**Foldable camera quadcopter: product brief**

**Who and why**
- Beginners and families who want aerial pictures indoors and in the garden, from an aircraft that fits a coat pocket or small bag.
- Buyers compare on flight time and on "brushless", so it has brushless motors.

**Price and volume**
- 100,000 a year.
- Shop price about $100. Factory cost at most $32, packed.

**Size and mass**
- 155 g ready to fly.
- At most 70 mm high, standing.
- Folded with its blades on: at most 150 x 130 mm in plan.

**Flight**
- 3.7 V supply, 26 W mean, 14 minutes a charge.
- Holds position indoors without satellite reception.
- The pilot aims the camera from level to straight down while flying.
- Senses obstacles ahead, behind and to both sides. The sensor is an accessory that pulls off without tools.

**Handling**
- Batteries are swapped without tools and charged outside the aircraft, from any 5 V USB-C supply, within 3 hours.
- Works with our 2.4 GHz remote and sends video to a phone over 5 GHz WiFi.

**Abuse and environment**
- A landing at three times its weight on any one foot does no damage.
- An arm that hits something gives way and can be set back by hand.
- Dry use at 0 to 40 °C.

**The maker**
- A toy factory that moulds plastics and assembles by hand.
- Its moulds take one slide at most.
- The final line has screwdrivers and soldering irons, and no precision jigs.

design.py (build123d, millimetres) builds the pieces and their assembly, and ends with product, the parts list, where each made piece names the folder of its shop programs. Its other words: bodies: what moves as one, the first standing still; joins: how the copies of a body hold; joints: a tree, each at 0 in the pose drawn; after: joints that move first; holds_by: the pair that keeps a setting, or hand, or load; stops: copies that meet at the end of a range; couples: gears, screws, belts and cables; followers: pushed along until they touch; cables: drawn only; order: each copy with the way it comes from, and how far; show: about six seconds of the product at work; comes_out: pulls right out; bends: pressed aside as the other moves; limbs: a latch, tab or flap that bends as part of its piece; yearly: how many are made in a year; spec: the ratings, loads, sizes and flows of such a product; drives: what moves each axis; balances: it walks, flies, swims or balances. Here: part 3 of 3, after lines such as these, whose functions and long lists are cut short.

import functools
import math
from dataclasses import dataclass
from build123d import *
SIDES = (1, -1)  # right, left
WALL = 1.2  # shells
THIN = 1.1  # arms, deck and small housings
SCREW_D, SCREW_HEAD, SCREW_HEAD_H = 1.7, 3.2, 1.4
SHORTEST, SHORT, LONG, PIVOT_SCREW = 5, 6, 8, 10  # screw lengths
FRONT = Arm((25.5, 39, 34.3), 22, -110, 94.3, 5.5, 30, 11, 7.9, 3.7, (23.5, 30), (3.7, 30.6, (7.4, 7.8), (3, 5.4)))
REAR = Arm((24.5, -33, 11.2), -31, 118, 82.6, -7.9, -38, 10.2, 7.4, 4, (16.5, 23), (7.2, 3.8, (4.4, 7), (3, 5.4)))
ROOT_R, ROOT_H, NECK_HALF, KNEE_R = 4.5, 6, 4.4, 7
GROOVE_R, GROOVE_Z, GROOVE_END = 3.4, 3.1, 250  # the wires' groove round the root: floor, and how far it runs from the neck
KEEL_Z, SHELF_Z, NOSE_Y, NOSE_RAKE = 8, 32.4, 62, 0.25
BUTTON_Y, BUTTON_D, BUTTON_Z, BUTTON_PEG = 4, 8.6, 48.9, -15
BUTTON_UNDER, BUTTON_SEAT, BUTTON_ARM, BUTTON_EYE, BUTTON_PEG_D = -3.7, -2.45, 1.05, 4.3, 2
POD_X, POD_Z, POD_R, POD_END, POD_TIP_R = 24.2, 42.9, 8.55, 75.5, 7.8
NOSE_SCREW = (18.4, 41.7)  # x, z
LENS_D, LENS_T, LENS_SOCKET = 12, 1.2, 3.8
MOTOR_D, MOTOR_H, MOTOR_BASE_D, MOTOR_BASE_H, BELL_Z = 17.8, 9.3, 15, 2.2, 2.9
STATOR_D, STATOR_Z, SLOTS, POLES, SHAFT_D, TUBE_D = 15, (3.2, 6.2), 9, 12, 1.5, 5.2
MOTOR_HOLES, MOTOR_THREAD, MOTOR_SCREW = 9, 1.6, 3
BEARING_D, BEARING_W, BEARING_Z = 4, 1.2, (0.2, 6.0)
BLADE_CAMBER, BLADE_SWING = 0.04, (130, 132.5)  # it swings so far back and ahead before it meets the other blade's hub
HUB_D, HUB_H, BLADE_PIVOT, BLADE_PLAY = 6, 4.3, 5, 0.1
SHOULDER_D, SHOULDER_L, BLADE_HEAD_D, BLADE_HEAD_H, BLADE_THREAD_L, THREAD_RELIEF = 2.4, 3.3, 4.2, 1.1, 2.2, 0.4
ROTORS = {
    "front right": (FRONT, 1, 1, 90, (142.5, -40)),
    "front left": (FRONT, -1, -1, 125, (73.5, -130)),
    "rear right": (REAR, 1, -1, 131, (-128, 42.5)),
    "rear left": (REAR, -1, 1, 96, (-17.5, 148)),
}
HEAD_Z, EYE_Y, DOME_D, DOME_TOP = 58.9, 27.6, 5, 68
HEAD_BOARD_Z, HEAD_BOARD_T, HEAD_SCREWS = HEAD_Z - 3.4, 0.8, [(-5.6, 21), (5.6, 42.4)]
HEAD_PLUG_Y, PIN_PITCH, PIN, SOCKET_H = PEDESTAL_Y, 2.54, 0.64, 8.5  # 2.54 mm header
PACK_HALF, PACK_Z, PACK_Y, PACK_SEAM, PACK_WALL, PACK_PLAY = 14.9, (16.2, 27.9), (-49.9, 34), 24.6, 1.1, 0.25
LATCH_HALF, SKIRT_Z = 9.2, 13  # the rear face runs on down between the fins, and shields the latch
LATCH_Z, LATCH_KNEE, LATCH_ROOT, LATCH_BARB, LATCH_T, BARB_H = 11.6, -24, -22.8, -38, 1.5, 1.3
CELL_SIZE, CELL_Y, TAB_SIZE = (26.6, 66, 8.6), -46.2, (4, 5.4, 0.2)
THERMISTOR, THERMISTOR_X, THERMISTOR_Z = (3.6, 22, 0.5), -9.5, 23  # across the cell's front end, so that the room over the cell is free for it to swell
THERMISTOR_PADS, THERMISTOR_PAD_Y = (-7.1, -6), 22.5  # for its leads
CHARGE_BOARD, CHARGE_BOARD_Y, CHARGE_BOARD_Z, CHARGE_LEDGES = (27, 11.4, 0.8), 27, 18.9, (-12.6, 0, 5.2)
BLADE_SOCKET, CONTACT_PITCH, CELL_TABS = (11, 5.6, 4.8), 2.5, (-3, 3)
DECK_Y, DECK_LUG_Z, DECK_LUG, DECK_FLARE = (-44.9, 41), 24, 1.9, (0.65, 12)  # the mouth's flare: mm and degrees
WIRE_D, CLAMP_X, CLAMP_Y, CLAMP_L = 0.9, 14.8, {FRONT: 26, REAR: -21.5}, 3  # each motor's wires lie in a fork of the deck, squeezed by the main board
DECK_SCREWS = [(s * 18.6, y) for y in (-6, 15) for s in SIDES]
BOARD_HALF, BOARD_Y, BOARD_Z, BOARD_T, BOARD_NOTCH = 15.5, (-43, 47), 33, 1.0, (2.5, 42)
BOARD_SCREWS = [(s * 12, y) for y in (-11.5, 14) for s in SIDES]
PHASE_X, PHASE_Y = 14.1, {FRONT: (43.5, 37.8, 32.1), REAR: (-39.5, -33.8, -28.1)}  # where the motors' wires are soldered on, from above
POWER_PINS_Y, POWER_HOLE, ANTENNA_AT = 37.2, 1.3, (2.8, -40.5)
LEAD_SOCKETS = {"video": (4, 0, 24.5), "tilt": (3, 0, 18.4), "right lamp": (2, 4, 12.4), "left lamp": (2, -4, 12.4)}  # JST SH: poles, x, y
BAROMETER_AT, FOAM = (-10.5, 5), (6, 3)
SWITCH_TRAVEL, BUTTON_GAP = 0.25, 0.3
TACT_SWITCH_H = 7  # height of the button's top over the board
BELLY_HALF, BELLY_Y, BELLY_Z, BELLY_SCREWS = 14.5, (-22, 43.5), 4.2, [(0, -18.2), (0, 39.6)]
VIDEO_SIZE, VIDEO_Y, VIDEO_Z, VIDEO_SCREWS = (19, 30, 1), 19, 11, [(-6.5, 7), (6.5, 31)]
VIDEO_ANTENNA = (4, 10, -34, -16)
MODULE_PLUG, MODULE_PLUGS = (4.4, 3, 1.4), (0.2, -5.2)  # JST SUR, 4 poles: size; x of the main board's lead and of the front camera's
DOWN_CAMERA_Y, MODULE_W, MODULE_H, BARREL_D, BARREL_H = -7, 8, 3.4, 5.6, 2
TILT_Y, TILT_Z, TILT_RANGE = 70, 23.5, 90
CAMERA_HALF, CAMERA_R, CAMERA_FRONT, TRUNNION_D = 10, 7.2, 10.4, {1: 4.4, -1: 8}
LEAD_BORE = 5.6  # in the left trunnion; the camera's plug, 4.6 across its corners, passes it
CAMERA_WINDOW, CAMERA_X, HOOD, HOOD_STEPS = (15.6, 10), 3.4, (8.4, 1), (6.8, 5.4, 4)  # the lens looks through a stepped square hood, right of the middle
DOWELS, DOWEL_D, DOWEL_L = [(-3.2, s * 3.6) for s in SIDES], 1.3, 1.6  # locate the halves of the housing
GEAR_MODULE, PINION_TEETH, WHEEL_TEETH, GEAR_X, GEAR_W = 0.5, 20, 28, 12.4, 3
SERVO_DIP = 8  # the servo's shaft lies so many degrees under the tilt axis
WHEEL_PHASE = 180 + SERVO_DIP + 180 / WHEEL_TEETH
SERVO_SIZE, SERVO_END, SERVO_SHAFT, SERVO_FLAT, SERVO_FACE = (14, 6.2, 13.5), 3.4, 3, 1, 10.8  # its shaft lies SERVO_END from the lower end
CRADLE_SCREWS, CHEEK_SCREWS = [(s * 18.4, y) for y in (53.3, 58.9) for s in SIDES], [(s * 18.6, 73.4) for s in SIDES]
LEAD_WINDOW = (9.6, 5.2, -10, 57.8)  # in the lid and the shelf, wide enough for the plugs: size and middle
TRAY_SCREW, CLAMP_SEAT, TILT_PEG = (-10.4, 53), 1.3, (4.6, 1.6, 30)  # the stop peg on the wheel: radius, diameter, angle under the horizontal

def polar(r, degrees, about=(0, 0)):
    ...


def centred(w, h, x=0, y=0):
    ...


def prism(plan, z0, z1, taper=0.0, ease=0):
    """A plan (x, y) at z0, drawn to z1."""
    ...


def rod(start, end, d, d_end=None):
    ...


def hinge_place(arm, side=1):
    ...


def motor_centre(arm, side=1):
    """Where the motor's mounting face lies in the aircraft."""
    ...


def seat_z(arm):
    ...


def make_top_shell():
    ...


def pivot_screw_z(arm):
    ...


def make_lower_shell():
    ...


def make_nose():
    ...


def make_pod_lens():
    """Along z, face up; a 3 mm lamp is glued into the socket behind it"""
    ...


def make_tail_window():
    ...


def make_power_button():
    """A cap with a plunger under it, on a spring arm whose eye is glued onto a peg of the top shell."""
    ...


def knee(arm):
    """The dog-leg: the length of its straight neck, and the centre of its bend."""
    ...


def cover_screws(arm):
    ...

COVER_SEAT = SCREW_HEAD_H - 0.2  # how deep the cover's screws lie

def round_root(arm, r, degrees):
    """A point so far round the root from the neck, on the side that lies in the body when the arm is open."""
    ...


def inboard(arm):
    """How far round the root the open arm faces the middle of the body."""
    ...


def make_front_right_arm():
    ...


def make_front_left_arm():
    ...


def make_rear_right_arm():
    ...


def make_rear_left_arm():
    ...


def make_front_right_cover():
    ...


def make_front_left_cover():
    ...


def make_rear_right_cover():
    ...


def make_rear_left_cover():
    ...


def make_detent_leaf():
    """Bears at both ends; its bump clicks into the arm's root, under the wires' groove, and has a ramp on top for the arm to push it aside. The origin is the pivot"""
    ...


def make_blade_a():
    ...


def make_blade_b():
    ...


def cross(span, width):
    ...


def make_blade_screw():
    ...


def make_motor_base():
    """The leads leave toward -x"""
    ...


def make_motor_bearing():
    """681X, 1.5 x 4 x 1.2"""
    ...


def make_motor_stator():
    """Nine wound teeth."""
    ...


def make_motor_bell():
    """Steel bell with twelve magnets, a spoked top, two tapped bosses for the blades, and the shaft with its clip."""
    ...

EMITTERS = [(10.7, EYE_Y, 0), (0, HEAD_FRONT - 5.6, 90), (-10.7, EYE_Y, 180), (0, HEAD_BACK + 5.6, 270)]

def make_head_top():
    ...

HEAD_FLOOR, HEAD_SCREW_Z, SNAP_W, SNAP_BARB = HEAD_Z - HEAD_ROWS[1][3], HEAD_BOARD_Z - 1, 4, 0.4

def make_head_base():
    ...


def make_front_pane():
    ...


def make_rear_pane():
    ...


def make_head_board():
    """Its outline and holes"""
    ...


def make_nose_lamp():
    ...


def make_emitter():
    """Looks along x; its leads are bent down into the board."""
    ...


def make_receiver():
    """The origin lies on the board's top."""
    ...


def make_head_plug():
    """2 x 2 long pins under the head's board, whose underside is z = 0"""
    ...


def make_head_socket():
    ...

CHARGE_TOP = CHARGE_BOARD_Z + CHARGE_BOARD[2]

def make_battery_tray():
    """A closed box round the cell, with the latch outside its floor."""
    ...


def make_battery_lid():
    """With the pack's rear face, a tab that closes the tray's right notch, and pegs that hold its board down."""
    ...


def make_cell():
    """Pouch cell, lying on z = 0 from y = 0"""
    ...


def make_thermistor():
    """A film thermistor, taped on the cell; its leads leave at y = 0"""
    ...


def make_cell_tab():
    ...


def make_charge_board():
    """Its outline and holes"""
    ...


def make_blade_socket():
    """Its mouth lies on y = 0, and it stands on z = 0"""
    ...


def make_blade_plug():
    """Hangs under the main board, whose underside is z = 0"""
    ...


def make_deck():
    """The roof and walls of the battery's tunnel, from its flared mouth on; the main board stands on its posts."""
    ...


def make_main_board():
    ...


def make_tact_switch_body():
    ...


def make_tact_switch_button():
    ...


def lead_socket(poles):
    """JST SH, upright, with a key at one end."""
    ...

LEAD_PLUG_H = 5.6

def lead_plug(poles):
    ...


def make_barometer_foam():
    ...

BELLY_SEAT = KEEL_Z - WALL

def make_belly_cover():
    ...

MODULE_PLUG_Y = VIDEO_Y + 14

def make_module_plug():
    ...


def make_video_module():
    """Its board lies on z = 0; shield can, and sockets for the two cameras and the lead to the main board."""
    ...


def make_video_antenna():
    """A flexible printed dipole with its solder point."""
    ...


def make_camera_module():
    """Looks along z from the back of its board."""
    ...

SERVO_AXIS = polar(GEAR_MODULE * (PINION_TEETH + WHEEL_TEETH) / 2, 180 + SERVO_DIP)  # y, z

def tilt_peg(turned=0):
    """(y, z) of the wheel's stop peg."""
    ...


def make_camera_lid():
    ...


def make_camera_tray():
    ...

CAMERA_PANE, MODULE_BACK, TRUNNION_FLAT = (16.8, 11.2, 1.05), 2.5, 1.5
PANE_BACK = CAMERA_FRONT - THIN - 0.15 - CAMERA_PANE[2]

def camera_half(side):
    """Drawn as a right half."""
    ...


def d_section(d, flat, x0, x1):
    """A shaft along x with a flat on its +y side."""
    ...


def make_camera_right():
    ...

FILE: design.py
def make_camera_left():
    """Its trunnion is hollow, for the camera's lead with its plug."""
    with BuildPart() as half:
        add(camera_half(-1).mirror(Plane.YZ))
        add(rod((-CAMERA_HALF, 0, 0), (-GEAR_X, 0, 0), TRUNNION_D[-1]))
        add([rod((2 - CAMERA_HALF, 0, 0), (-GEAR_X - 1, 0, 0), LEAD_BORE + 0.15, LEAD_BORE), *(rod((0, *at), (-7, *at), DOWEL_D + 0.15) for at in DOWELS)], mode=Mode.SUBTRACT)
    return half.part


def make_camera_pane():
    """The camera's face, with the hood round the lens."""
    t, (hood, high) = CAMERA_PANE[2], HOOD
    with BuildPart() as pane:
        with BuildSketch():
            RectangleRounded(*CAMERA_PANE[:2], 1.6)
        extrude(amount=t)
        with BuildSketch(Plane.XY.offset(t)):
            with Locations((CAMERA_X, 0)):
                RectangleRounded(hood, hood, 1.8)
        extrude(amount=high)
        for k, side in enumerate(HOOD_STEPS, 1):
            with BuildSketch(Plane.XY.offset(t + high)):
                with Locations((CAMERA_X, 0)):
                    RectangleRounded(side, side, side / 7)
            extrude(amount=-(t + high) * k / len(HOOD_STEPS), mode=Mode.SUBTRACT)
    return pane.part


def spur_gear(teeth, first):
    """Involute teeth, 20 degrees, about x from GEAR_X; one tooth stands at the angle first, from +y."""
    pitch, pressure = GEAR_MODULE * teeth / 2, math.radians(20)
    base, root, tip = pitch * math.cos(pressure), pitch - 1.25 * GEAR_MODULE, pitch + GEAR_MODULE
    involute = lambda r: math.tan(a := math.acos(min(base / r, 1))) - a
    half = lambda r: math.degrees((math.pi * GEAR_MODULE / 4 - 0.04) / pitch + involute(pitch) - involute(r))
    radii = [max(root, base) + (tip - max(root, base)) * k / 3 for k in range(4)]
    with BuildPart() as gear:
        with BuildSketch(Plane.YZ.offset(GEAR_X)):
            with BuildLine():
                for a in (first + 360 * k / teeth for k in range(teeth)):
                    up, down = ([polar(r, a + s * half(r)) for r in radii] for s in (-1, 1))
                    Spline(*up)
                    Line(up[-1], down[-1])
                    Spline(*down[::-1])
                    after = a + 360 / teeth - half(root)
                    Polyline(down[0], polar(root, a + half(root) + 0.6), polar(root, after - 0.6), polar(radii[0], after))
            make_face()
        extrude(amount=GEAR_W)
    return gear.part


def make_tilt_wheel():
    outer = GEAR_X + GEAR_W
    with BuildPart() as wheel:
        add(spur_gear(WHEEL_TEETH, WHEEL_PHASE))
        add(rod((outer, *tilt_peg()), (outer + 1.8, *tilt_peg()), TILT_PEG[1]))
        add(d_section(TRUNNION_D[1] - 0.46, TRUNNION_FLAT - 0.01, GEAR_X - 1, outer + 1), mode=Mode.SUBTRACT)
    return wheel.part


def make_tilt_pinion():
    with BuildPart() as pinion:
        add(spur_gear(PINION_TEETH, SERVO_DIP))
        add(d_section(SERVO_SHAFT - 0.06, SERVO_FLAT - 0.01, GEAR_X - 1, GEAR_X + GEAR_W + 1), mode=Mode.SUBTRACT)
    return pinion.part


def make_servo():
    """About x; its case holds motor, gears, potentiometer and amplifier."""
    with BuildPart() as servo:
        add(prism(centred(*SERVO_SIZE[:2], SERVO_FACE - SERVO_SIZE[0] / 2), -SERVO_END, SERVO_SIZE[2] - SERVO_END))
        add(rod((SERVO_FACE, 0, 0), (GEAR_X - 0.3, 0, 0), SERVO_SHAFT + 2))
        add(rod((SERVO_FACE - 3, 0, 0), (GEAR_X, 0, 0), SERVO_SHAFT + 0.04), mode=Mode.SUBTRACT)
    return servo.part


def make_servo_shaft():
    with BuildPart() as shaft:
        add([rod((SERVO_FACE - 2.95, 0, 0), (GEAR_X, 0, 0), SERVO_SHAFT), d_section(SERVO_SHAFT, SERVO_FLAT, GEAR_X, GEAR_X + GEAR_W)])
    return shaft.part


def pan_screw(d, length, point):
    """Pan head with a cross recess; the head bears on z = 0."""
    r, high = SCREW_HEAD / 2, SCREW_HEAD_H if point > 1 else 1.3
    with BuildPart() as screw:
        with BuildSketch(Plane.XZ):
            Polygon((0, -length), (0.15 if point > 1 else d / 2 - point, -length), (d / 2, point - length), (d / 2, 0), (r, 0), (r, 0.7), (r - 0.5, high), (0, high), align=None)
        revolve(axis=Axis.Z)
        with BuildSketch(Plane.XY.offset(high)):
            Polygon(*cross(1.7, 0.4), align=None)
        extrude(amount=-0.7, mode=Mode.SUBTRACT)
    return screw.part


# ---------------------------------------------------------------- where the copies stand


def upward(at, z):
    """A screw driven from below."""
    return Location((*at, z), (180, 0, 0))


def beam_heading(arm, side):
    return arm.heading if side > 0 else 180 - arm.heading


def on_arm(arm, side, x, y, z):
    """A point of an arm's own frame, in the aircraft."""
    wx, wy = polar(y, arm.heading + 90, polar(x, arm.heading, arm.pivot))
    return (side * wx, wy, arm.pivot[2] + z)


def blade_pivot(name, k):
    arm, side, _, line, _ = ROTORS[name]
    x, y, z = motor_centre(arm, side)
    return (*polar(BLADE_PIVOT, line + 180 * k, (x, y)), z + MOTOR_H)


CORNERS = [(arm, side) for arm, side, *_ in ROTORS.values()]
MOTOR_PLACES = [Location(motor_centre(arm, side), (0, 0, beam_heading(arm, side))) for arm, side in CORNERS]
BLADES = [(name, k) for name in ROTORS for k in (0, 1)]
BLADE_PLACES = {hand: [Location(Vector(blade_pivot(name, k)) + Vector(0, 0, BLADE_PLAY), (0, 0, ROTORS[name][4][k])) for name, k in BLADES if ROTORS[name][2] == hand] for hand in SIDES}
BOARD_TOP = BOARD_Z + BOARD_T
TILT = Location((0, TILT_Y, TILT_Z))
SERVO_AT = (0, TILT_Y + SERVO_AXIS[0], TILT_Z + SERVO_AXIS[1])
SERVO = Location(SERVO_AT)
FORWARD = (-90, 0, 0)  # turns z to y
LENS_Y = POD_END - LENS_T
SHORT_SCREWS = {
    "nose": [Location((s * NOSE_SCREW[0], NOSE_Y - WALL - 0.02, NOSE_SCREW[1]), (90, 0, 0)) for s in SIDES],
    "cheeks": [Location((*at, TILT_Z + CLAMP_SEAT)) for at in CHEEK_SCREWS],
    "tray": [upward(TRAY_SCREW, TILT_Z - CLAMP_SEAT)],
    "camera unit": [Location((*at, SHELF_Z + WALL)) for at in CRADLE_SCREWS],
    "video": [Location((*at, VIDEO_Z + VIDEO_SIZE[2])) for at in VIDEO_SCREWS],
    "belly": [upward(at, BELLY_SEAT) for at in BELLY_SCREWS],
    "deck": [Location((*at, DECK_LUG_Z + THIN)) for at in DECK_SCREWS],
    **{name: [Location(on_arm(arm, side, *at, COVER_SEAT - arm.drop), (180, 0, 0)) for at in cover_screws(arm)] for name, (arm, side, *_) in ROTORS.items()},
}
CELL_END = CELL_Y + CELL_SIZE[1]
SMALL_SOCKETS = [Location((x, y, BOARD_TOP)) for poles, x, y in LEAD_SOCKETS.values() if poles == 2]
VIDEO_SOCKET, TILT_SOCKET = (Location((*LEAD_SOCKETS[name][1:], BOARD_TOP)) for name in ("video", "tilt"))
VIDEO_TOP = VIDEO_Z + VIDEO_SIZE[2]

if __name__ == "__main__":
    short_screw, long_screw, motor_screw = pan_screw(SCREW_D, SHORT, 1.36), pan_screw(SCREW_D, LONG, 1.36), pan_screw(MOTOR_THREAD, MOTOR_SCREW, 0.19)
    lens, lamp, leaf, emitter, module, tab = make_pod_lens(), make_nose_lamp(), make_detent_leaf(), make_emitter(), make_camera_module(), make_cell_tab()
    base, stator, bearing, bell = make_motor_base(), make_motor_stator(), make_motor_bearing(), make_motor_bell()
    blade_a, blade_b, blade_screw, small_socket, small_plug = make_blade_a(), make_blade_b(), make_blade_screw(), lead_socket(2), lead_plug(2)
    pivot_screw, board_screw, module_plug, here = pan_screw(SCREW_D, PIVOT_SCREW, 1.36), pan_screw(SCREW_D, SHORTEST, 1.36), make_module_plug(), Location((0, 0, 0))
    assembly = Compound(children=[
        here * make_lower_shell(),  # Lower shell-1
        here * make_top_shell(),  # Top shell-1
        here * make_nose(),  # Nose-1
        *[Location((s * POD_X, LENS_Y, POD_Z), FORWARD) * lens for s in SIDES],  # Pod lens
        *[Location((s * POD_X, LENS_Y - LENS_SOCKET - 1, POD_Z), FORWARD) * lamp for s in SIDES],  # Nose lamp
        here * make_tail_window(),  # Tail window-1
        Location((0, BUTTON_Y, BUTTON_Z)) * make_power_button(),  # Power button-1
        hinge_place(FRONT, 1) * make_front_right_arm(),  # Front right arm-1
        hinge_place(FRONT, -1) * make_front_left_arm(),  # Front left arm-1
        hinge_place(REAR, 1) * make_rear_right_arm(),  # Rear right arm-1
        hinge_place(REAR, -1) * make_rear_left_arm(),  # Rear left arm-1
        hinge_place(FRONT, 1) * make_front_right_cover(),  # Front right cover-1
        hinge_place(FRONT, -1) * make_front_left_cover(),  # Front left cover-1
        hinge_place(REAR, 1) * make_rear_right_cover(),  # Rear right cover-1
        hinge_place(REAR, -1) * make_rear_left_cover(),  # Rear left cover-1
        *[Location(on_arm(arm, side, 0, 0, 0), (0, 0, 90 - 90 * side)) * leaf for arm, side in CORNERS],  # Detent leaf
        *[place * base for place in MOTOR_PLACES],  # Motor base
        *[place * stator for place in MOTOR_PLACES],  # Motor stator
        *[place * Location((0, 0, z)) * bearing for place in MOTOR_PLACES for z in BEARING_Z],  # Motor bearing
        *[Location(motor_centre(arm, side), (0, 0, line)) * bell for arm, side, _, line, _ in ROTORS.values()],  # Motor bell
        *[place * upward((0, s * MOTOR_HOLES / 2), -WALL) * motor_screw for place in MOTOR_PLACES for s in SIDES],  # Motor screw
        *[place * blade_a for place in BLADE_PLACES[1]],  # Blade A
        *[place * blade_b for place in BLADE_PLACES[-1]],  # Blade B
        *[Location(blade_pivot(name, k)) * blade_screw for name, k in BLADES],  # Blade screw
        here * make_head_top(),  # Head top-1
        here * make_head_base(),  # Head base-1
        here * make_front_pane(),  # Front pane-1
        here * make_rear_pane(),  # Rear pane-1
        Location((0, 0, HEAD_BOARD_Z)) * make_head_board(),  # Head board-1
        *[Location((x, y, HEAD_Z), (0, 0, way)) * emitter for x, y, way in EMITTERS],  # Infrared emitter
        Location((0, EYE_Y, HEAD_BOARD_Z + HEAD_BOARD_T)) * make_receiver(),  # Infrared receiver-1
        Location((0, HEAD_PLUG_Y, HEAD_BOARD_Z)) * make_head_plug(),  # Head plug-1
        here * make_battery_tray(),  # Battery tray-1
        here * make_battery_lid(),  # Battery lid-1
        Location((0, CELL_Y, PACK_Z[0] + PACK_WALL)) * make_cell(),  # Cell-1
        *[Location((x, CELL_END, CHARGE_TOP)) * tab for x in CELL_TABS],  # Cell tab
        Location((THERMISTOR_X, CELL_END, THERMISTOR_Z), (-90, 0, 90)) * make_thermistor(),  # Cell thermistor-1
        Location((0, 0, CHARGE_BOARD_Z)) * make_charge_board(),  # Charge board-1
        Location((0, PACK_Y[1], CHARGE_TOP)) * make_blade_socket(),  # Battery socket-1
        here * make_deck(),  # Deck-1
        Location((0, 0, BOARD_Z)) * make_main_board(),  # Main board-1
        Location((0, 0, BOARD_Z)) * make_blade_plug(),  # Battery plug-1
        Location((0, HEAD_PLUG_Y, BOARD_TOP)) * make_head_socket(),  # Head socket-1
        Location((0, BUTTON_Y, BOARD_TOP)) * make_tact_switch_body(),  # Power switch-1
        Location((0, BUTTON_Y, BOARD_TOP)) * make_tact_switch_button(),  # Switch stem-1
        VIDEO_SOCKET * lead_socket(4),  # Video socket-1
        VIDEO_SOCKET * lead_plug(4),  # Video plug-1
        TILT_SOCKET * lead_socket(3),  # Tilt socket-1
        TILT_SOCKET * lead_plug(3),  # Tilt plug-1
        *[place * small_socket for place in SMALL_SOCKETS],  # Lead socket
        *[place * small_plug for place in SMALL_SOCKETS],  # Lead plug
        Location((*BAROMETER_AT, BOARD_TOP)) * make_barometer_foam(),  # Barometer foam-1
        here * make_belly_cover(),  # Belly cover-1
        Location((0, 0, VIDEO_Z)) * make_video_module(),  # Video module-1
        *[Location((x, MODULE_PLUG_Y, VIDEO_TOP + 1.2)) * module_plug for x in MODULE_PLUGS],  # Module plug
        Location((0, 0, KEEL_Z + WALL)) * make_video_antenna(),  # Video antenna-1
        upward((0, DOWN_CAMERA_Y), BELLY_Z + 0.4 + BARREL_H + MODULE_H) * module,  # Downward camera-1
        TILT * make_camera_tray(),  # Camera tray-1
        TILT * make_camera_lid(),  # Camera lid-1
        TILT * make_camera_right(),  # Camera right half-1
        TILT * make_camera_left(),  # Camera left half-1
        TILT * Location((0, PANE_BACK, 0), FORWARD) * make_camera_pane(),  # Camera pane-1
        TILT * Location((CAMERA_X, MODULE_BACK, 0), FORWARD) * module,  # Front camera-1
        TILT * make_tilt_wheel(),  # Tilt wheel-1
        SERVO * make_tilt_pinion(),  # Tilt pinion-1
        SERVO * make_servo(),  # Tilt motor-1
        SERVO * make_servo_shaft(),  # Tilt motor shaft-1
        *[place * short_screw for places in SHORT_SCREWS.values() for place in places],  # Short screw
        *[upward(at, HEAD_SCREW_Z) * long_screw for at in HEAD_SCREWS],  # Long screw
        *[Location((*at, BOARD_TOP)) * board_screw for at in BOARD_SCREWS],  # Board screw
        *[upward((side * arm.pivot[0], arm.pivot[1]), pivot_screw_z(arm)) * pivot_screw for arm, side in CORNERS],  # Pivot screw
    ])




def copies(piece, *numbers):
    return [f"{piece}-{n}" for n in numbers]


def screws(use):
    uses = [name for name, places in SHORT_SCREWS.items() for _ in places]
    return copies("Short screw", *(n for n, name in enumerate(uses, 1) if name == use))


def blade_copy(name, k):
    hand = ROTORS[name][2]
    return f"Blade {'A' if hand > 0 else 'B'}-{[b for b in BLADES if ROTORS[b[0]][2] == hand].index((name, k)) + 1}"


def turned(degrees):
    return (degrees + 180) % 360 - 180


def blades_out(name):
    """Both blades flung straight out."""
    *_, line, headings = ROTORS[name]
    return {f"{name} blade {k + 1}": -turned(headings[k] - line - 180 * k) for k in (0, 1)}


def blade_range(name, k):
    hand, straight = ROTORS[name][2], blades_out(name)[f"{name} blade {k + 1}"]
    return sorted((straight - hand * BLADE_SWING[0], straight + hand * BLADE_SWING[1]))

def blades_stowed(name, turns=0):
    """The pivots across the beam, and both blades laid back along it."""
    arm, side, hand, line, _ = ROTORS[name]
    beam = beam_heading(arm, side)
    rotor = (beam - line) % 180 - 90
    back = beam + 180 + math.copysign(13 if arm is REAR else 5, side * arm.fold)
    blades = {joint: out + turned(back - line - 180 * k - rotor) for k, (joint, out) in enumerate(blades_out(name).items())}
    return {f"{name} rotor": rotor + hand * 360 * turns, **blades}


def folds(which, share=1):
    return {f"{name} fold": share * side * arm.fold for name, (arm, side, *_) in ROTORS.items() if arm is which}


def before_folding(name):
    """The blades are stowed first, and a front arm waits for the rear one."""
    rear = name.replace("front", "rear")
    return blades_stowed(name) | ({} if rear == name else blades_stowed(rear) | {f"{rear} fold": folds(REAR)[f"{rear} fold"]})


def lead(d, finish, points, start, end):
    """A cable through (body, point) pairs, with its direction at each end."""
    spots = [Vector(p) for _, p in points]
    ways = [Vector(start), *((b - a).normalized() + (c - b).normalized() for a, b, c in zip(spots, spots[1:], spots[2:])), Vector(end)]
    return {"d": d, "finish": finish, "through": [[body, [round(v, 2) for v in p], [round(v, 3) for v in way.normalized()]] for (body, _), p, way in zip(points, spots, ways)]}


def on(body, *points):
    return [(body, p) for p in points]


UP, DOWN = (0, 0, 1), (0, 0, -1)


def phase_wire(name, k):
    """From the winding, along the arm's channel and round the root, then in a rolling loop to the deck's fork, and round the main board's edge to its pad."""
    arm, side, *_ = ROTORS[name]
    v, seat, hand = k - 1, seat_z(arm), math.copysign(1, arm.neck)
    beside, height = arm.offset + hand * (arm.width / 2 - THIN - 1.2), 3.8 + k - arm.drop
    length, centre = knee(arm)
    neck = lambda s, across_neck, z: (*polar(across_neck, arm.neck + 90, polar(s, arm.neck)), z)
    channel = [(arm.reach - 6.2, arm.offset + v, seat + STATOR_Z[0] - 0.4), (arm.reach - 6.4, arm.offset + v, seat - 1.2), (arm.reach - 9.4, arm.offset + v * 0.6 + hand * 1.1, 3.4 + 0.5 * k - arm.drop)]
    channel += [(x, beside, height + rise) for x, rise in ((cover_screws(arm)[1][0], 0), (arm.reach / 2 + 8, 0), (cover_screws(arm)[0][0], 1))]
    channel += [(arm.step[0], arm.offset + v * 0.8 + hand, 2.8 + 0.5 * v), (centre[0], arm.offset + v, 2.6), neck(7.8, v * 0.8 + 0.3 * hand, 2.8 + 0.3 * v), neck(4.9, 0.2 * v + 0.5 * hand, 4.1 + 0.8 * v)]
    leaves, height = inboard(arm) - 25, GROOVE_Z + 0.52 + 0.92 * k
    channel += [(*round_root(arm, GROOVE_R + 0.58, a), height) for a in (35, (35 + leaves) / 2, leaves)]
    (x, y, z), out = arm.pivot, 1 if arm is FRONT else -1
    layer = k if arm is FRONT else 2 - k  # in the fork, from the top
    fork, pad, first = CLAMP_Y[arm], PHASE_Y[arm][2 - layer], z + height + (3 if arm is FRONT else 4.6)
    last, beside = BOARD_Z - (layer + 0.5) * WIRE_D + 0.03 * layer, BOARD_HALF + 1.6
    middle, r, bow = (first + last) / 2, abs(first - last) / 2, fork - out * 5.6
    loop = [(x - 5.5, y - out * 2.6, z + height + 0.7), (beside + 0.2 + 0.6 * (arm is FRONT), y - out * 9.5, first - 1.2), (beside, bow, first)]
    loop += [(beside, bow - out * r * math.sin(t), middle + (first - middle) * math.cos(t)) for t in (math.pi / 4, math.pi / 2, 3 * math.pi / 4)] + [(beside - 0.7, bow, last)]
    tail = [(CLAMP_X, fork + out * s, last) for s in (-CLAMP_L / 2 - 1, 0, CLAMP_L / 2 + 0.6)]
    tail += [(BOARD_HALF + 1, pad - out * 2, BOARD_Z - 0.3), (BOARD_HALF + 0.3, pad - out * 0.4, BOARD_TOP + 0.7), (PHASE_X, pad + out * 0.6, BOARD_TOP + 0.3)]
    points = on(f"{name} arm", *(on_arm(arm, side, *p) for p in channel)) + on("frame", *((side * px, py, pz) for px, py, pz in loop + tail))
    return lead(WIRE_D, ("red plastic", "black plastic", "white plastic")[k], points, DOWN, (-side, out * 0.6, -0.4))


PLUG_TOP = BOARD_TOP + LEAD_PLUG_H


def lamp_wire(side, pole):
    _, x, y = LEAD_SOCKETS["right lamp" if side > 0 else "left lamp"]
    way = [(x + pole / 2, y, PLUG_TOP), (x + side * 2 + pole / 2, y + 4, 43.4), (side * 9.5 + pole / 2, 30, 44.4), (side * 13 + pole / 2, 50, 43.6), (side * 20 + pole / 2, 58.5, 44.4)]
    return lead(0.6, "red plastic" if pole > 0 else "black plastic", on("frame", *way, (side * POD_X + pole * PIN_PITCH / 2, LENS_Y - LENS_SOCKET - 4, POD_Z)), UP, (0, 1, 0))


def tilt_wire(pole):
    """Supply, ground and signal of the servo."""
    _, x, y = LEAD_SOCKETS["tilt"]
    hx, hy, aside = *LEAD_WINDOW[2:], 0.7 * pole
    way = [(x + pole, y, PLUG_TOP), (-3.4 + aside, y + 3.4, 42.6), (-6.2 + aside, 32, 41), (-8.6 + aside, 48, 39.8), (hx + 0.6, hy - 1.6 + aside, SHELF_Z + 4.4), (hx + 1.4, hy + aside, SHELF_Z - 0.6), (hx + 3.4, hy + aside, TILT_Z + 4.6)]
    return lead(0.6, ("red plastic", "orange plastic", "brown plastic")[pole], on("frame", *way, (SERVO_FACE - SERVO_SIZE[0], SERVO_AT[1] + aside, TILT_Z + 3.4)), UP, (1, 0, 0))


def thermistor_wire(k):
    x, z, pad = THERMISTOR_X, THERMISTOR_Z + (k - 0.5) * 1.6, THERMISTOR_PADS[k]
    start, end = CELL_END + THERMISTOR[2] / 2, THERMISTOR_PAD_Y
    way = [(x, start, z), (x - 1.2, (start + end) / 2, z), (x, end, z), (pad - 0.6, end, z - 0.6), (pad, end, CHARGE_TOP)]
    return lead(0.3, "black plastic", on("battery", *way), (-1, 0, 0), DOWN)


MODULE_LEADS = [(x, MODULE_PLUG_Y + MODULE_PLUG[1] / 2, VIDEO_TOP + 1.2) for x in MODULE_PLUGS]
SIGNAL_LEADS = [  # the first two have four cores, and end in plugs on the video module
    lead(1.3, "grey plastic", on("frame", (*LEAD_SOCKETS["video"][1:], PLUG_TOP), (2.4, 25.4, 42.2), (5.2, 30, 41.4), (5.2, 37.6, 40.2), (1.6, 43.6, 37.4), (0, 44.4, 32), (0, 43.4, 20), (0, 39.4, 14.4), MODULE_LEADS[0]), UP, (0, -1, -0.2)),
    lead(1.0, "black plastic", on("camera", (CAMERA_X, TILT_Y + MODULE_BACK, TILT_Z), (-0.6, TILT_Y - 0.4, TILT_Z), (-CAMERA_HALF + 1, TILT_Y, TILT_Z), (-GEAR_X, TILT_Y, TILT_Z))
         + on("frame", (-16.2, TILT_Y - 4, TILT_Z), (-14.4, 60.4, TILT_Z + 1.6), (-13, LEAD_WINDOW[3], SHELF_Z - 1), (-11.8, 54, 37), (-6, 48.4, 37.2), (-4.6, 47.7, 32), (-5, 44, 25), (-5, 42.6, 18), (-5, 39, 13.8), MODULE_LEADS[1]), (0, -1, 0), (0, -1, -0.2)),
    lead(0.3, "orange plastic", on("frame", (1, DOWN_CAMERA_Y + MODULE_W / 2, BELLY_Z + 5.4), (1, 1, VIDEO_TOP), (1, VIDEO_Y - 14.5, VIDEO_TOP + 0.8)), (0, 1, 0), (0, 1, 0)),
    lead(0.6, "white plastic", on("frame", (*ANTENNA_AT, BOARD_TOP), (ANTENNA_AT[0] + 0.6, ANTENNA_AT[1] + 4, 40.5), (4, -24, 43), (4, -14, 43.6)), UP, (0, 1, 0)),  # radio antenna, a quarter wave with its end free
    lead(0.8, "black plastic", on("frame", (7, VIDEO_Y - 7, VIDEO_TOP + 1), (8, 2, VIDEO_TOP + 1), (7, -10, 11.6), (sum(VIDEO_ANTENNA[:2]) / 2, VIDEO_ANTENNA[3] - 1, KEEL_Z + WALL + 0.8)), (0, -1, 0), (0, -1, 0)),
]


def moulded(folder, finish, material="ABS", **more):
    return {"folder": folder, "material": material, "finish": finish, **more}


def tapped(*holes):
    return [{"male": False, "d": MOTOR_THREAD, "pitch": 0.35, "from": list(a), "to": list(b)} for a, b in holes]


def put(what, way=None, travel=20):
    return {"put": what if isinstance(what, list) else [what], **({"from": list(way), "travel": travel} if way else {})}


def group(name, *steps):
    return {"group": name, "steps": list(steps)}


SHELL, GREY, BLACK = "#4d5054 plastic", "#454b52 plastic", "#232426 plastic"
MOTOR = "brushless outrunner motor 1503, 4000 KV, 3.7 V 6 A, shaft 1.5"
MICRO_SERVO = "micro servo 1.7 g with potentiometer, 3.2 to 4.2 V 0.2 A, 150 degrees, 0.007 N m at stall"
CELL = "lithium polymer pouch cell 862766, 3.7 V 2000 mAh 15C, tabs, with protection circuit"
SWITCH = "tactile switch 6 x 6 x 7, surface mount, 2.6 N"
AHEAD, BEHIND, RIGHT, LEFT = (0, 1, 0), (0, -1, 0), (1, 0, 0), (-1, 0, 0)
NUMBERED = list(enumerate(ROTORS, 1))
ARM_COPY = {name: f"{name.capitalize()} arm-1" for name in ROTORS}
COVER_COPY = {name: f"{name.capitalize()} cover-1" for name in ROTORS}
LATCH_LIFT, BUTTON_ROOT = 7, BUTTON_PEG + 2.4  # degrees until the tongue lies on the pack's floor; where the button's arm begins
BUTTON_PUSH = round(math.degrees((BUTTON_GAP + SWITCH_TRAVEL) / -BUTTON_ROOT), 1)
TABS = copies("Cell tab", 1, 2)
PACK = ["Battery tray-1", "Battery lid-1", "Cell-1", *TABS, "Cell thermistor-1", "Charge board-1", "Battery socket-1"]
BOARD_PARTS = ["Head socket-1", "Power switch-1", "Video socket-1", "Tilt socket-1", *copies("Lead socket", 1, 2)]


def motor_parts(n):
    return [f"Motor base-{n}", f"Motor stator-{n}", *copies("Motor bearing", 2 * n - 1, 2 * n)]


product = {
    "name": "Folding brushless camera quadcopter",
    "yearly": 100000,
    "pieces": {
        "Lower shell": moulded("lower_shell", SHELL),
        "Top shell": moulded("top_shell", SHELL),
        "Nose": moulded("nose", SHELL),
        "Pod lens": moulded("pod_lens", "clear", "PC"),
        "Tail window": moulded("tail_window", "#2c4a66 plastic", "PC"),
        "Power button": moulded("power_button", SHELL),
        **{f"{name.capitalize()} {part}": moulded(f"{name.replace(' ', '_')}_{part}", GREY) for part in ("arm", "cover") for name in ROTORS},
        "Detent leaf": moulded("detent_leaf", "white plastic", "acetal (POM)", flexible=True),
        "Blade A": moulded("blade_a", GREY, "PA6"),
        "Blade B": moulded("blade_b", GREY, "PA6"),
        "Blade screw": {"folder": "blade_screw", "material": "cold-heading steel C10C", "finish": "blackened steel", "threads": [{"male": True, "d": MOTOR_THREAD, "pitch": 0.35, "from": [0, 0, 0], "to": [0, 0, -BLADE_THREAD_L]}]},
        "Head top": moulded("head_top", "#3a3b3d plastic"),  # the head's mouldings are coloured with carbon black, which stops infrared
        "Head base": moulded("head_base", "#3a3b3d plastic"),
        "Front pane": moulded("front_pane", BLACK),
        "Rear pane": moulded("rear_pane", BLACK),
        "Battery tray": moulded("battery_tray", GREY),
        "Battery lid": moulded("battery_lid", GREY),
        "Deck": moulded("deck", GREY),
        "Belly cover": moulded("belly_cover", GREY),
        "Camera tray": moulded("camera_tray", GREY),
        "Camera lid": moulded("camera_lid", GREY),
        "Camera right half": moulded("camera_right", BLACK),
        "Camera left half": moulded("camera_left", BLACK),
        "Camera pane": moulded("camera_pane", BLACK),
        "Tilt wheel": moulded("tilt_wheel", "white plastic", "acetal (POM)"),
        "Tilt pinion": moulded("tilt_pinion", "white plastic", "PA6"),
        "Main board": {"folder": "main_board", "material": "FR4", "finish": "blue"},
        "Head board": {"folder": "head_board", "material": "FR4", "finish": "black"},
        "Charge board": {"folder": "charge_board", "material": "FR4", "finish": "green"},
        "Barometer foam": {"folder": "barometer_foam", "material": "foam", "finish": "black"},  # open-celled, so that the air reaches the sensor
        "Motor base": {"bought": MOTOR, "material": "aluminium 6061", "finish": "black anodised", "grams": 0.9, "threads": tapped(*(((0, s * MOTOR_HOLES / 2, 0), (0, s * MOTOR_HOLES / 2, MOTOR_BASE_H)) for s in SIDES))},
        "Motor stator": {"bought": MOTOR, "material": "copper on silicon steel", "finish": "copper", "grams": 3.2},
        "Motor bearing": {"bought": MOTOR, "material": "bearing steel", "finish": "steel", "grams": 0.1},
        "Motor bell": {"bought": MOTOR, "material": "steel", "finish": "nickel", "grams": 3.2, "threads": tapped(*(((s * BLADE_PIVOT, 0, MOTOR_H - THREAD_RELIEF), (s * BLADE_PIVOT, 0, MOTOR_H - BLADE_THREAD_L - 0.1)) for s in SIDES))},
        "Tilt motor": {"bought": MICRO_SERVO, "material": "PC", "finish": "black plastic", "grams": 1.65},
        "Tilt motor shaft": {"bought": MICRO_SERVO, "material": "POM", "finish": "white plastic", "grams": 0.05},
        "Cell": {"bought": CELL, "material": "cell in aluminium foil", "finish": "aluminium", "grams": 33},
        "Cell tab": {"bought": CELL, "material": "nickel", "finish": "nickel", "grams": 0.04},
        "Cell thermistor": {"bought": "NTC film thermistor MF55, 100k, B 4100, with leads", "material": "polyimide", "finish": "orange plastic", "grams": 0.05},
        "Battery socket": {"bought": "battery blade connector socket, 4 contacts, 2.5 mm pitch, 12 A a contact", "material": "PA6", "finish": "black plastic", "grams": 0.5},
        "Battery plug": {"bought": "battery blade connector plug, right angle, 4 blades, 2.5 mm pitch, 12 A a blade", "material": "PA6", "finish": "black plastic", "grams": 1.1},
        "Head plug": {"bought": "board connector plug, 2 x 2 pins 21 mm long, 2.54 mm pitch", "material": "brass", "finish": "gold", "grams": 0.35},
        "Head socket": {"bought": "board connector socket, 2 x 2 contacts, 2.54 mm pitch, 8.5 mm high", "material": "PBT", "finish": "black plastic", "grams": 0.2},
        "Power switch": {"bought": SWITCH, "material": "PA6", "finish": "black plastic", "grams": 0.25},
        "Switch stem": {"bought": SWITCH, "material": "POM", "finish": "grey plastic", "grams": 0.058},
        "Video socket": {"bought": "JST SH socket BM04B, 4 poles", "material": "PA6", "finish": "white plastic", "grams": 0.06},
        "Video plug": {"bought": "JST SH plug SHR-04V, 4 poles", "material": "PBT", "finish": "white plastic", "grams": 0.04},
        "Tilt socket": {"bought": "JST SH socket BM03B, 3 poles", "material": "PA6", "finish": "white plastic", "grams": 0.05},
        "Tilt plug": {"bought": "JST SH plug SHR-03V, 3 poles", "material": "PBT", "finish": "white plastic", "grams": 0.035},
        "Module plug": {"bought": "JST SUR plug 04SUR-32S, 4 poles", "material": "PA6", "finish": "white plastic", "grams": 0.02},
        "Lead socket": {"bought": "JST SH socket BM02B, 2 poles", "material": "PA6", "finish": "white plastic", "grams": 0.04},
        "Lead plug": {"bought": "JST SH plug SHR-02V, 2 poles", "material": "PBT", "finish": "white plastic", "grams": 0.03},
        "Nose lamp": {"bought": "LED 3 mm, white, 3 V 20 mA", "material": "epoxy", "finish": "clear", "grams": 0.1},
        "Infrared emitter": {"bought": "infrared LED 3 mm, 940 nm, 1.3 V 20 mA", "material": "epoxy", "finish": "#15161a plastic", "grams": 0.1},
        "Infrared receiver": {"bought": "infrared receiver 38 kHz, dome, 3 V", "material": "epoxy", "finish": "#0e0e10 plastic", "grams": 0.25},
        "Video module": {"bought": "WiFi video module 5 GHz, two camera inputs, 3.7 V 0.3 A", "material": "FR4", "finish": "green", "grams": 2.4},
        "Video antenna": {"bought": "WiFi antenna 5 GHz, flexible printed dipole 18 x 6, self-adhesive", "material": "copper on polyimide", "finish": "black plastic", "grams": 0.1},
        "Front camera": {"bought": "camera module 8 x 8, 720p, USB on a round four-core lead", "material": "PC", "finish": "black plastic", "grams": 0.4},
        "Downward camera": {"bought": "optical flow camera module 8 x 8, VGA", "material": "PC", "finish": "black plastic", "grams": 0.4},
        "Motor screw": {"bought": f"ISO7045 M{MOTOR_THREAD}x{MOTOR_SCREW}"},
        "Short screw": {"bought": f"TAPPING {SCREW_D}x{SHORT}"},
        "Long screw": {"bought": f"TAPPING {SCREW_D}x{LONG}"},
        "Board screw": {"bought": f"TAPPING {SCREW_D}x{SHORTEST}"},
        "Pivot screw": {"bought": f"TAPPING {SCREW_D}x{PIVOT_SCREW}"},
    },
    "bodies": {
        "frame": ["Lower shell-1"],
        **{f"{name} arm": [ARM_COPY[name], COVER_COPY[name], *motor_parts(n), *copies("Motor screw", 2 * n - 1, 2 * n), *screws(name)] for n, name in NUMBERED},
        **{f"{name} rotor": [f"Motor bell-{n}", *copies("Blade screw", 2 * n - 1, 2 * n)] for n, name in NUMBERED},
        **{f"{name} blade {k + 1}": [blade_copy(name, k)] for name, k in BLADES},
        "camera": ["Camera right half-1", "Camera left half-1", "Camera pane-1", "Front camera-1", "Tilt wheel-1"],
        "tilt pinion": ["Tilt pinion-1", "Tilt motor shaft-1"],
        "battery": PACK,
        "switch stem": ["Switch stem-1"],
    },
    "joins": [
        *([f"Pod lens-{n}", "Nose-1", "glue"] for n in (1, 2)),
        *([f"Nose lamp-{n}", f"Pod lens-{n}", "glue"] for n in (1, 2)),
        ["Tail window-1", "Top shell-1", "weld"],
        ["Power button-1", "Top shell-1", "glue"],
        ["Head base-1", "Top shell-1", "snap"],  # ramped both ways: the head is an accessory that pulls off
        *([part, "Head board-1", "solder"] for part in (*copies("Infrared emitter", 1, 2, 3, 4), "Infrared receiver-1", "Head plug-1")),
        *([part, "Main board-1", "solder"] for part in (*BOARD_PARTS, "Battery plug-1")),
        ["Head plug-1", "Head socket-1", "press"],  # the socket's spring contacts grip the pins, and they pull apart by hand
        ["Video antenna-1", "Lower shell-1", "glue"],
        ["Video plug-1", "Video socket-1", "press"],  # this plug and the next five have friction locks, and pull out by hand
        ["Tilt plug-1", "Tilt socket-1", "press"],
        *([f"Lead plug-{n}", f"Lead socket-{n}", "press"] for n in (1, 2)),
        *([f"Module plug-{n}", "Video module-1", "press"] for n in (1, 2)),
        ["Barometer foam-1", "Main board-1", "glue"],
        ["Battery lid-1", "Battery tray-1", "weld"],
        ["Cell-1", "Battery tray-1", "glue"],  # this and the next by double-sided tape
        ["Cell thermistor-1", "Cell-1", "glue"],
        *([tab, "Charge board-1", "solder"] for tab in TABS),
        ["Battery socket-1", "Charge board-1", "solder"],
        ["Downward camera-1", "Belly cover-1", "glue"],
        ["Camera left half-1", "Camera right half-1", "weld"],
        ["Front camera-1", "Camera right half-1", "glue"],
        ["Tilt wheel-1", "Camera right half-1", "press"],  # both gears are driven by flats, and kept on by ribs of the tray
        ["Tilt pinion-1", "Tilt motor shaft-1", "press"],
        ["Tilt motor-1", "Camera tray-1", "glue"],
        # thread-locking varnish on the blades' and the motors' screws, which a driver breaks
        *([f"{screw}-{2 * n - k}", f"{part}-{n}", "glue"] for screw, part in (("Blade screw", "Motor bell"), ("Motor screw", "Motor base")) for n, _ in NUMBERED for k in (0, 1)),
    ],
    "joints": [
        *({"name": f"{name} fold", "type": "hinge", "on": "frame", "moves": f"{name} arm", "at": on_arm(arm, side, 0, 0, ROOT_H / 2), "axis": UP, "range": sorted((0, side * arm.fold)),
           "after": before_folding(name), "holds_by": [f"Detent leaf-{n}", ARM_COPY[name]]} for (n, name), (arm, side) in zip(NUMBERED, CORNERS)),
        *({"name": f"{name} rotor", "type": "hinge", "on": f"{name} arm", "moves": f"{name} rotor", "at": motor_centre(arm, side), "axis": UP} for name, (arm, side) in zip(ROTORS, CORNERS)),
        *({"name": f"{name} blade {k + 1}", "type": "hinge", "on": f"{name} rotor", "moves": f"{name} blade {k + 1}", "at": blade_pivot(name, k), "axis": UP, "range": blade_range(name, k),
           "after": {other: at for other, at in blades_out(name).items() if other[-1] != str(k + 1)}, "holds_by": "load"} for name, k in BLADES),  # free on their screws; spin holds them out
        {"name": "camera tilt", "type": "hinge", "on": "frame", "moves": "camera", "at": (0, TILT_Y, TILT_Z), "axis": LEFT, "range": [0, TILT_RANGE]},
        {"name": "tilt pinion", "type": "hinge", "on": "frame", "moves": "tilt pinion", "at": (GEAR_X, *SERVO_AT[1:]), "axis": LEFT},
        {"name": "battery", "type": "slide", "on": "frame", "moves": "battery", "at": (0, 0, sum(PACK_Z) / 2), "axis": BEHIND, "range": [0, 90], "comes_out": True, "after": {"battery latch": LATCH_LIFT}},
        {"name": "switch stem", "type": "slide", "on": "frame", "moves": "switch stem", "at": (0, BUTTON_Y, BOARD_TOP + TACT_SWITCH_H), "axis": DOWN, "range": [0, SWITCH_TRAVEL]},
    ],
    "limbs": [
        {"name": "battery latch", "of": "Battery tray-1", "box": [[-LATCH_HALF - 0.5, PACK_Y[0], LATCH_Z - 2], [LATCH_HALF + 0.5, LATCH_ROOT - 0.2, PACK_Z[0] - 1]], "at": (0, LATCH_ROOT, LATCH_Z + LATCH_T), "axis": LEFT, "range": [0, LATCH_LIFT]},
        {"name": "power button", "of": "Power button-1", "box": [[-BUTTON_D, BUTTON_ROOT, -10], [BUTTON_D, BUTTON_D, 1]], "at": (0, BUTTON_Y + BUTTON_ROOT, BUTTON_Z + BUTTON_UNDER + BUTTON_ARM / 2), "axis": LEFT, "range": [0, BUTTON_PUSH]},
    ],
    "followers": [{"joint": "switch stem", "between": ["Switch stem-1", "power button"], "toward": -1}],
    "stops": [
        *({"joint": f"{name} fold", "at": at, "between": [ARM_COPY[name], "Lower shell-1"]} for name, (arm, side) in zip(ROTORS, CORNERS) for at in (0, side * arm.fold)),
        *({"joint": f"{name} blade {k + 1}", "at": at, "between": [blade_copy(name, k), blade_copy(name, 1 - k)]} for name, k in BLADES for at in blade_range(name, k)),
        {"joint": "camera tilt", "at": 0, "between": ["Tilt wheel-1", "Camera tray-1"]},
        {"joint": "camera tilt", "at": TILT_RANGE, "between": ["Tilt wheel-1", "Camera lid-1"]},
        {"joint": "battery", "at": 0, "between": ["Battery tray-1", "Lower shell-1"]},
    ],
    "couples": [{"follows": "tilt pinion", "drive": "camera tilt", "ratio": -WHEEL_TEETH / PINION_TEETH, "between": ["Tilt pinion-1", "Tilt wheel-1"]}],
    "bends": [[f"Detent leaf-{n}", ARM_COPY[name]] for n, name in NUMBERED],
    "drives": [
        *({"joint": f"{name} rotor", "by": [f"Motor stator-{n}", f"Motor bell-{n}"], "rated": 0.008, "peak": 0.014, "speed": 14800 * 6, "brake": False} for n, name in NUMBERED),
        {"joint": "camera tilt", "by": ["Tilt motor-1", "Tilt motor shaft-1"], "rated": 0.003, "peak": 0.009, "speed": 85, "brake": False},
    ],
    "balances": True,
    # Rails. VBAT: the cell, 3.7 V, 21.5 A peak, through the charge board and the blade connector (two 12 A blades a pole) onto the main board's planes.
    #   VSW: VBAT behind the main switch, 0.7 A. The power button closes it, and the processor holds it closed until the button is pressed again.
    #   +3V0: regulator U5 on VSW, 0.3 A, for the processor, inertial sensor, barometer and radio, and for the obstacle head, which has a bus of its own.
    #   USB-C, 5 V 0.9 A: a switching charger gives the cell 1 A while the pack is out; it loses 0.25 W, and the thermistor on the cell cuts it back outside 0 to 45 C.
    # Each rotor motor: its own speed controller with three half bridges, 6 A peak in the windings and at most 5.2 A from VBAT, three wires through the arm. No brake or encoder.
    #   The wires are fine-stranded 26 AWG with a thin wall of cross-linked polyethylene (UL 3302, 105 C), 0.9 over the insulation.
    # Tilt servo: VSW, 0.2 A, and a pulse from the processor, three wires from the tilt plug. Nose lamps: VSW through a resistor and a transistor, 12 to 19 mA and two wires each.
    # Video module: VSW, 0.3 A, and the serial link in one four-core lead; it feeds both cameras through their own leads.
    # With VSW open the throttle lines fall and the speed controllers sleep with their bridges off, at under 0.01 mA in all; pulling the pack cuts everything.
    # A dab of glue holds each motor's wires where they leave the neck, and the deck's fork short of their pads; the 40 mm loop between rolls out the 8 mm that folding takes.
    "cables": [
        *(phase_wire(name, k) for name in ROTORS for k in range(3)),
        *(lamp_wire(side, pole) for side in SIDES for pole in SIDES),
        *(tilt_wire(pole) for pole in (-1, 0, 1)),
        *(thermistor_wire(k) for k in (0, 1)),
        *SIGNAL_LEADS,
    ],
    "order": [
        put("Lower shell-1"),
        group("camera", put("Camera right half-1"), put("Front camera-1", LEFT), put("Camera pane-1", LEFT), put("Camera left half-1", LEFT), put("Tilt wheel-1", RIGHT, 6)),
        group("tilt motor", put(["Tilt motor-1", "Tilt motor shaft-1"]), put("Tilt pinion-1", RIGHT, 6)),
        group("tilt drive", put("@camera"), put("@tilt motor", BEHIND, 8)),
        group("camera unit", put("Camera tray-1"), put("@tilt drive", UP), put("Camera lid-1", UP), put(screws("cheeks"), UP, 14), put(screws("tray"), DOWN, 14)),
        put("@camera unit", DOWN, 30),
        put(screws("camera unit"), UP, 14),
        group("nose", put("Nose-1"), put(copies("Pod lens", 1, 2), AHEAD, 8), put(copies("Nose lamp", 1, 2), BEHIND, 16)),
        put("@nose", AHEAD),
        put(screws("nose"), BEHIND, 7),
        group("belly", put("Belly cover-1"), put("Downward camera-1", UP, 10), put("Video module-1", UP, 10), put(screws("video"), UP, 8), put(copies("Module plug", 1, 2), AHEAD, 3)),
        put("@belly", DOWN),
        put(screws("belly"), DOWN, 10),
        put("Video antenna-1", UP, 30),
        put(copies("Detent leaf", 1, 2, 3, 4), UP, 30),
        *(group(f"{name} arm", put(ARM_COPY[name]), put([*motor_parts(n), f"Motor bell-{n}"], UP, 10), put(copies("Motor screw", 2 * n - 1, 2 * n), DOWN, 12), put(COVER_COPY[name], DOWN, 10), put(screws(name), DOWN, 8)) for n, name in NUMBERED),
        *(put(f"@{name} arm", UP, 45) for name in ROTORS),
        put("Deck-1", UP, 30),
        put(screws("deck"), UP, 20),
        group("main board", put("Main board-1"), put([*BOARD_PARTS, "Switch stem-1"], UP, 6), put("Battery plug-1", DOWN, 6), put("Barometer foam-1", UP, 6)),
        put("@main board", UP, 30),
        put(copies("Board screw", 1, 2, 3, 4), UP, 12),
        put(["Video plug-1", "Tilt plug-1", *copies("Lead plug", 1, 2)], UP, 10),
        group("top shell", put("Top shell-1"), put("Tail window-1", AHEAD, 5), put("Power button-1", DOWN, 30)),
        put("@top shell", UP, 40),
        put(copies("Pivot screw", 1, 2, 3, 4), DOWN, 18),
        *(put([blade_copy(name, k) for name in ROTORS], UP, 10) for k in (0, 1)),
        put(copies("Blade screw", *range(1, 9)), UP, 10),
        group("head board", put("Head board-1"), put([*copies("Infrared emitter", 1, 2, 3, 4), "Infrared receiver-1"], UP, 8), put("Head plug-1", DOWN, 6), put("Front pane-1", AHEAD, 6), put("Rear pane-1", BEHIND, 6)),
        group("head", put("Head base-1"), put("@head board", UP, 26), put("Head top-1", UP, 16), put(copies("Long screw", 1, 2), DOWN, 18)),
        put("@head", UP, 16),
        group("cell", put("Charge board-1"), put("Battery socket-1", UP, 6), put(["Cell-1", *TABS], UP, 10), put("Cell thermistor-1", UP, 6)),
        group("battery", put("Battery tray-1"), put("@cell", UP, 12), put("Battery lid-1", UP, 16)),
        put("@battery", BEHIND, 90),
    ],
    "show": [
        {"move": {"power button": BUTTON_PUSH}, "seconds": 0.2},
        {"move": {"power button": 0}, "seconds": 0.2},
        {"move": {joint: at for name in ROTORS for joint, at in (blades_out(name) | {f"{name} rotor": ROTORS[name][2] * 180}).items()}, "seconds": 0.7},
        {"light": True, "seconds": 0.2},
        {"move": {**{f"{name} rotor": ROTORS[name][2] * 1440 for name in ROTORS}, "camera tilt": TILT_RANGE}, "seconds": 1.5, "steady": True},
        {"move": {**{f"{name} rotor": ROTORS[name][2] * 2520 for name in ROTORS}, "camera tilt": 0}, "seconds": 1.3, "steady": True},
        {"move": {joint: at for name in ROTORS for joint, at in blades_stowed(name, 8).items()}, "seconds": 0.9},
        {"move": folds(REAR), "seconds": 0.9},
        {"move": folds(FRONT), "seconds": 0.9},
    ],
    "spec": {"grams": 155, "volts": 3.7, "watts": 26, "run_hours": 0.23, "size": [None, None, 70]},
}
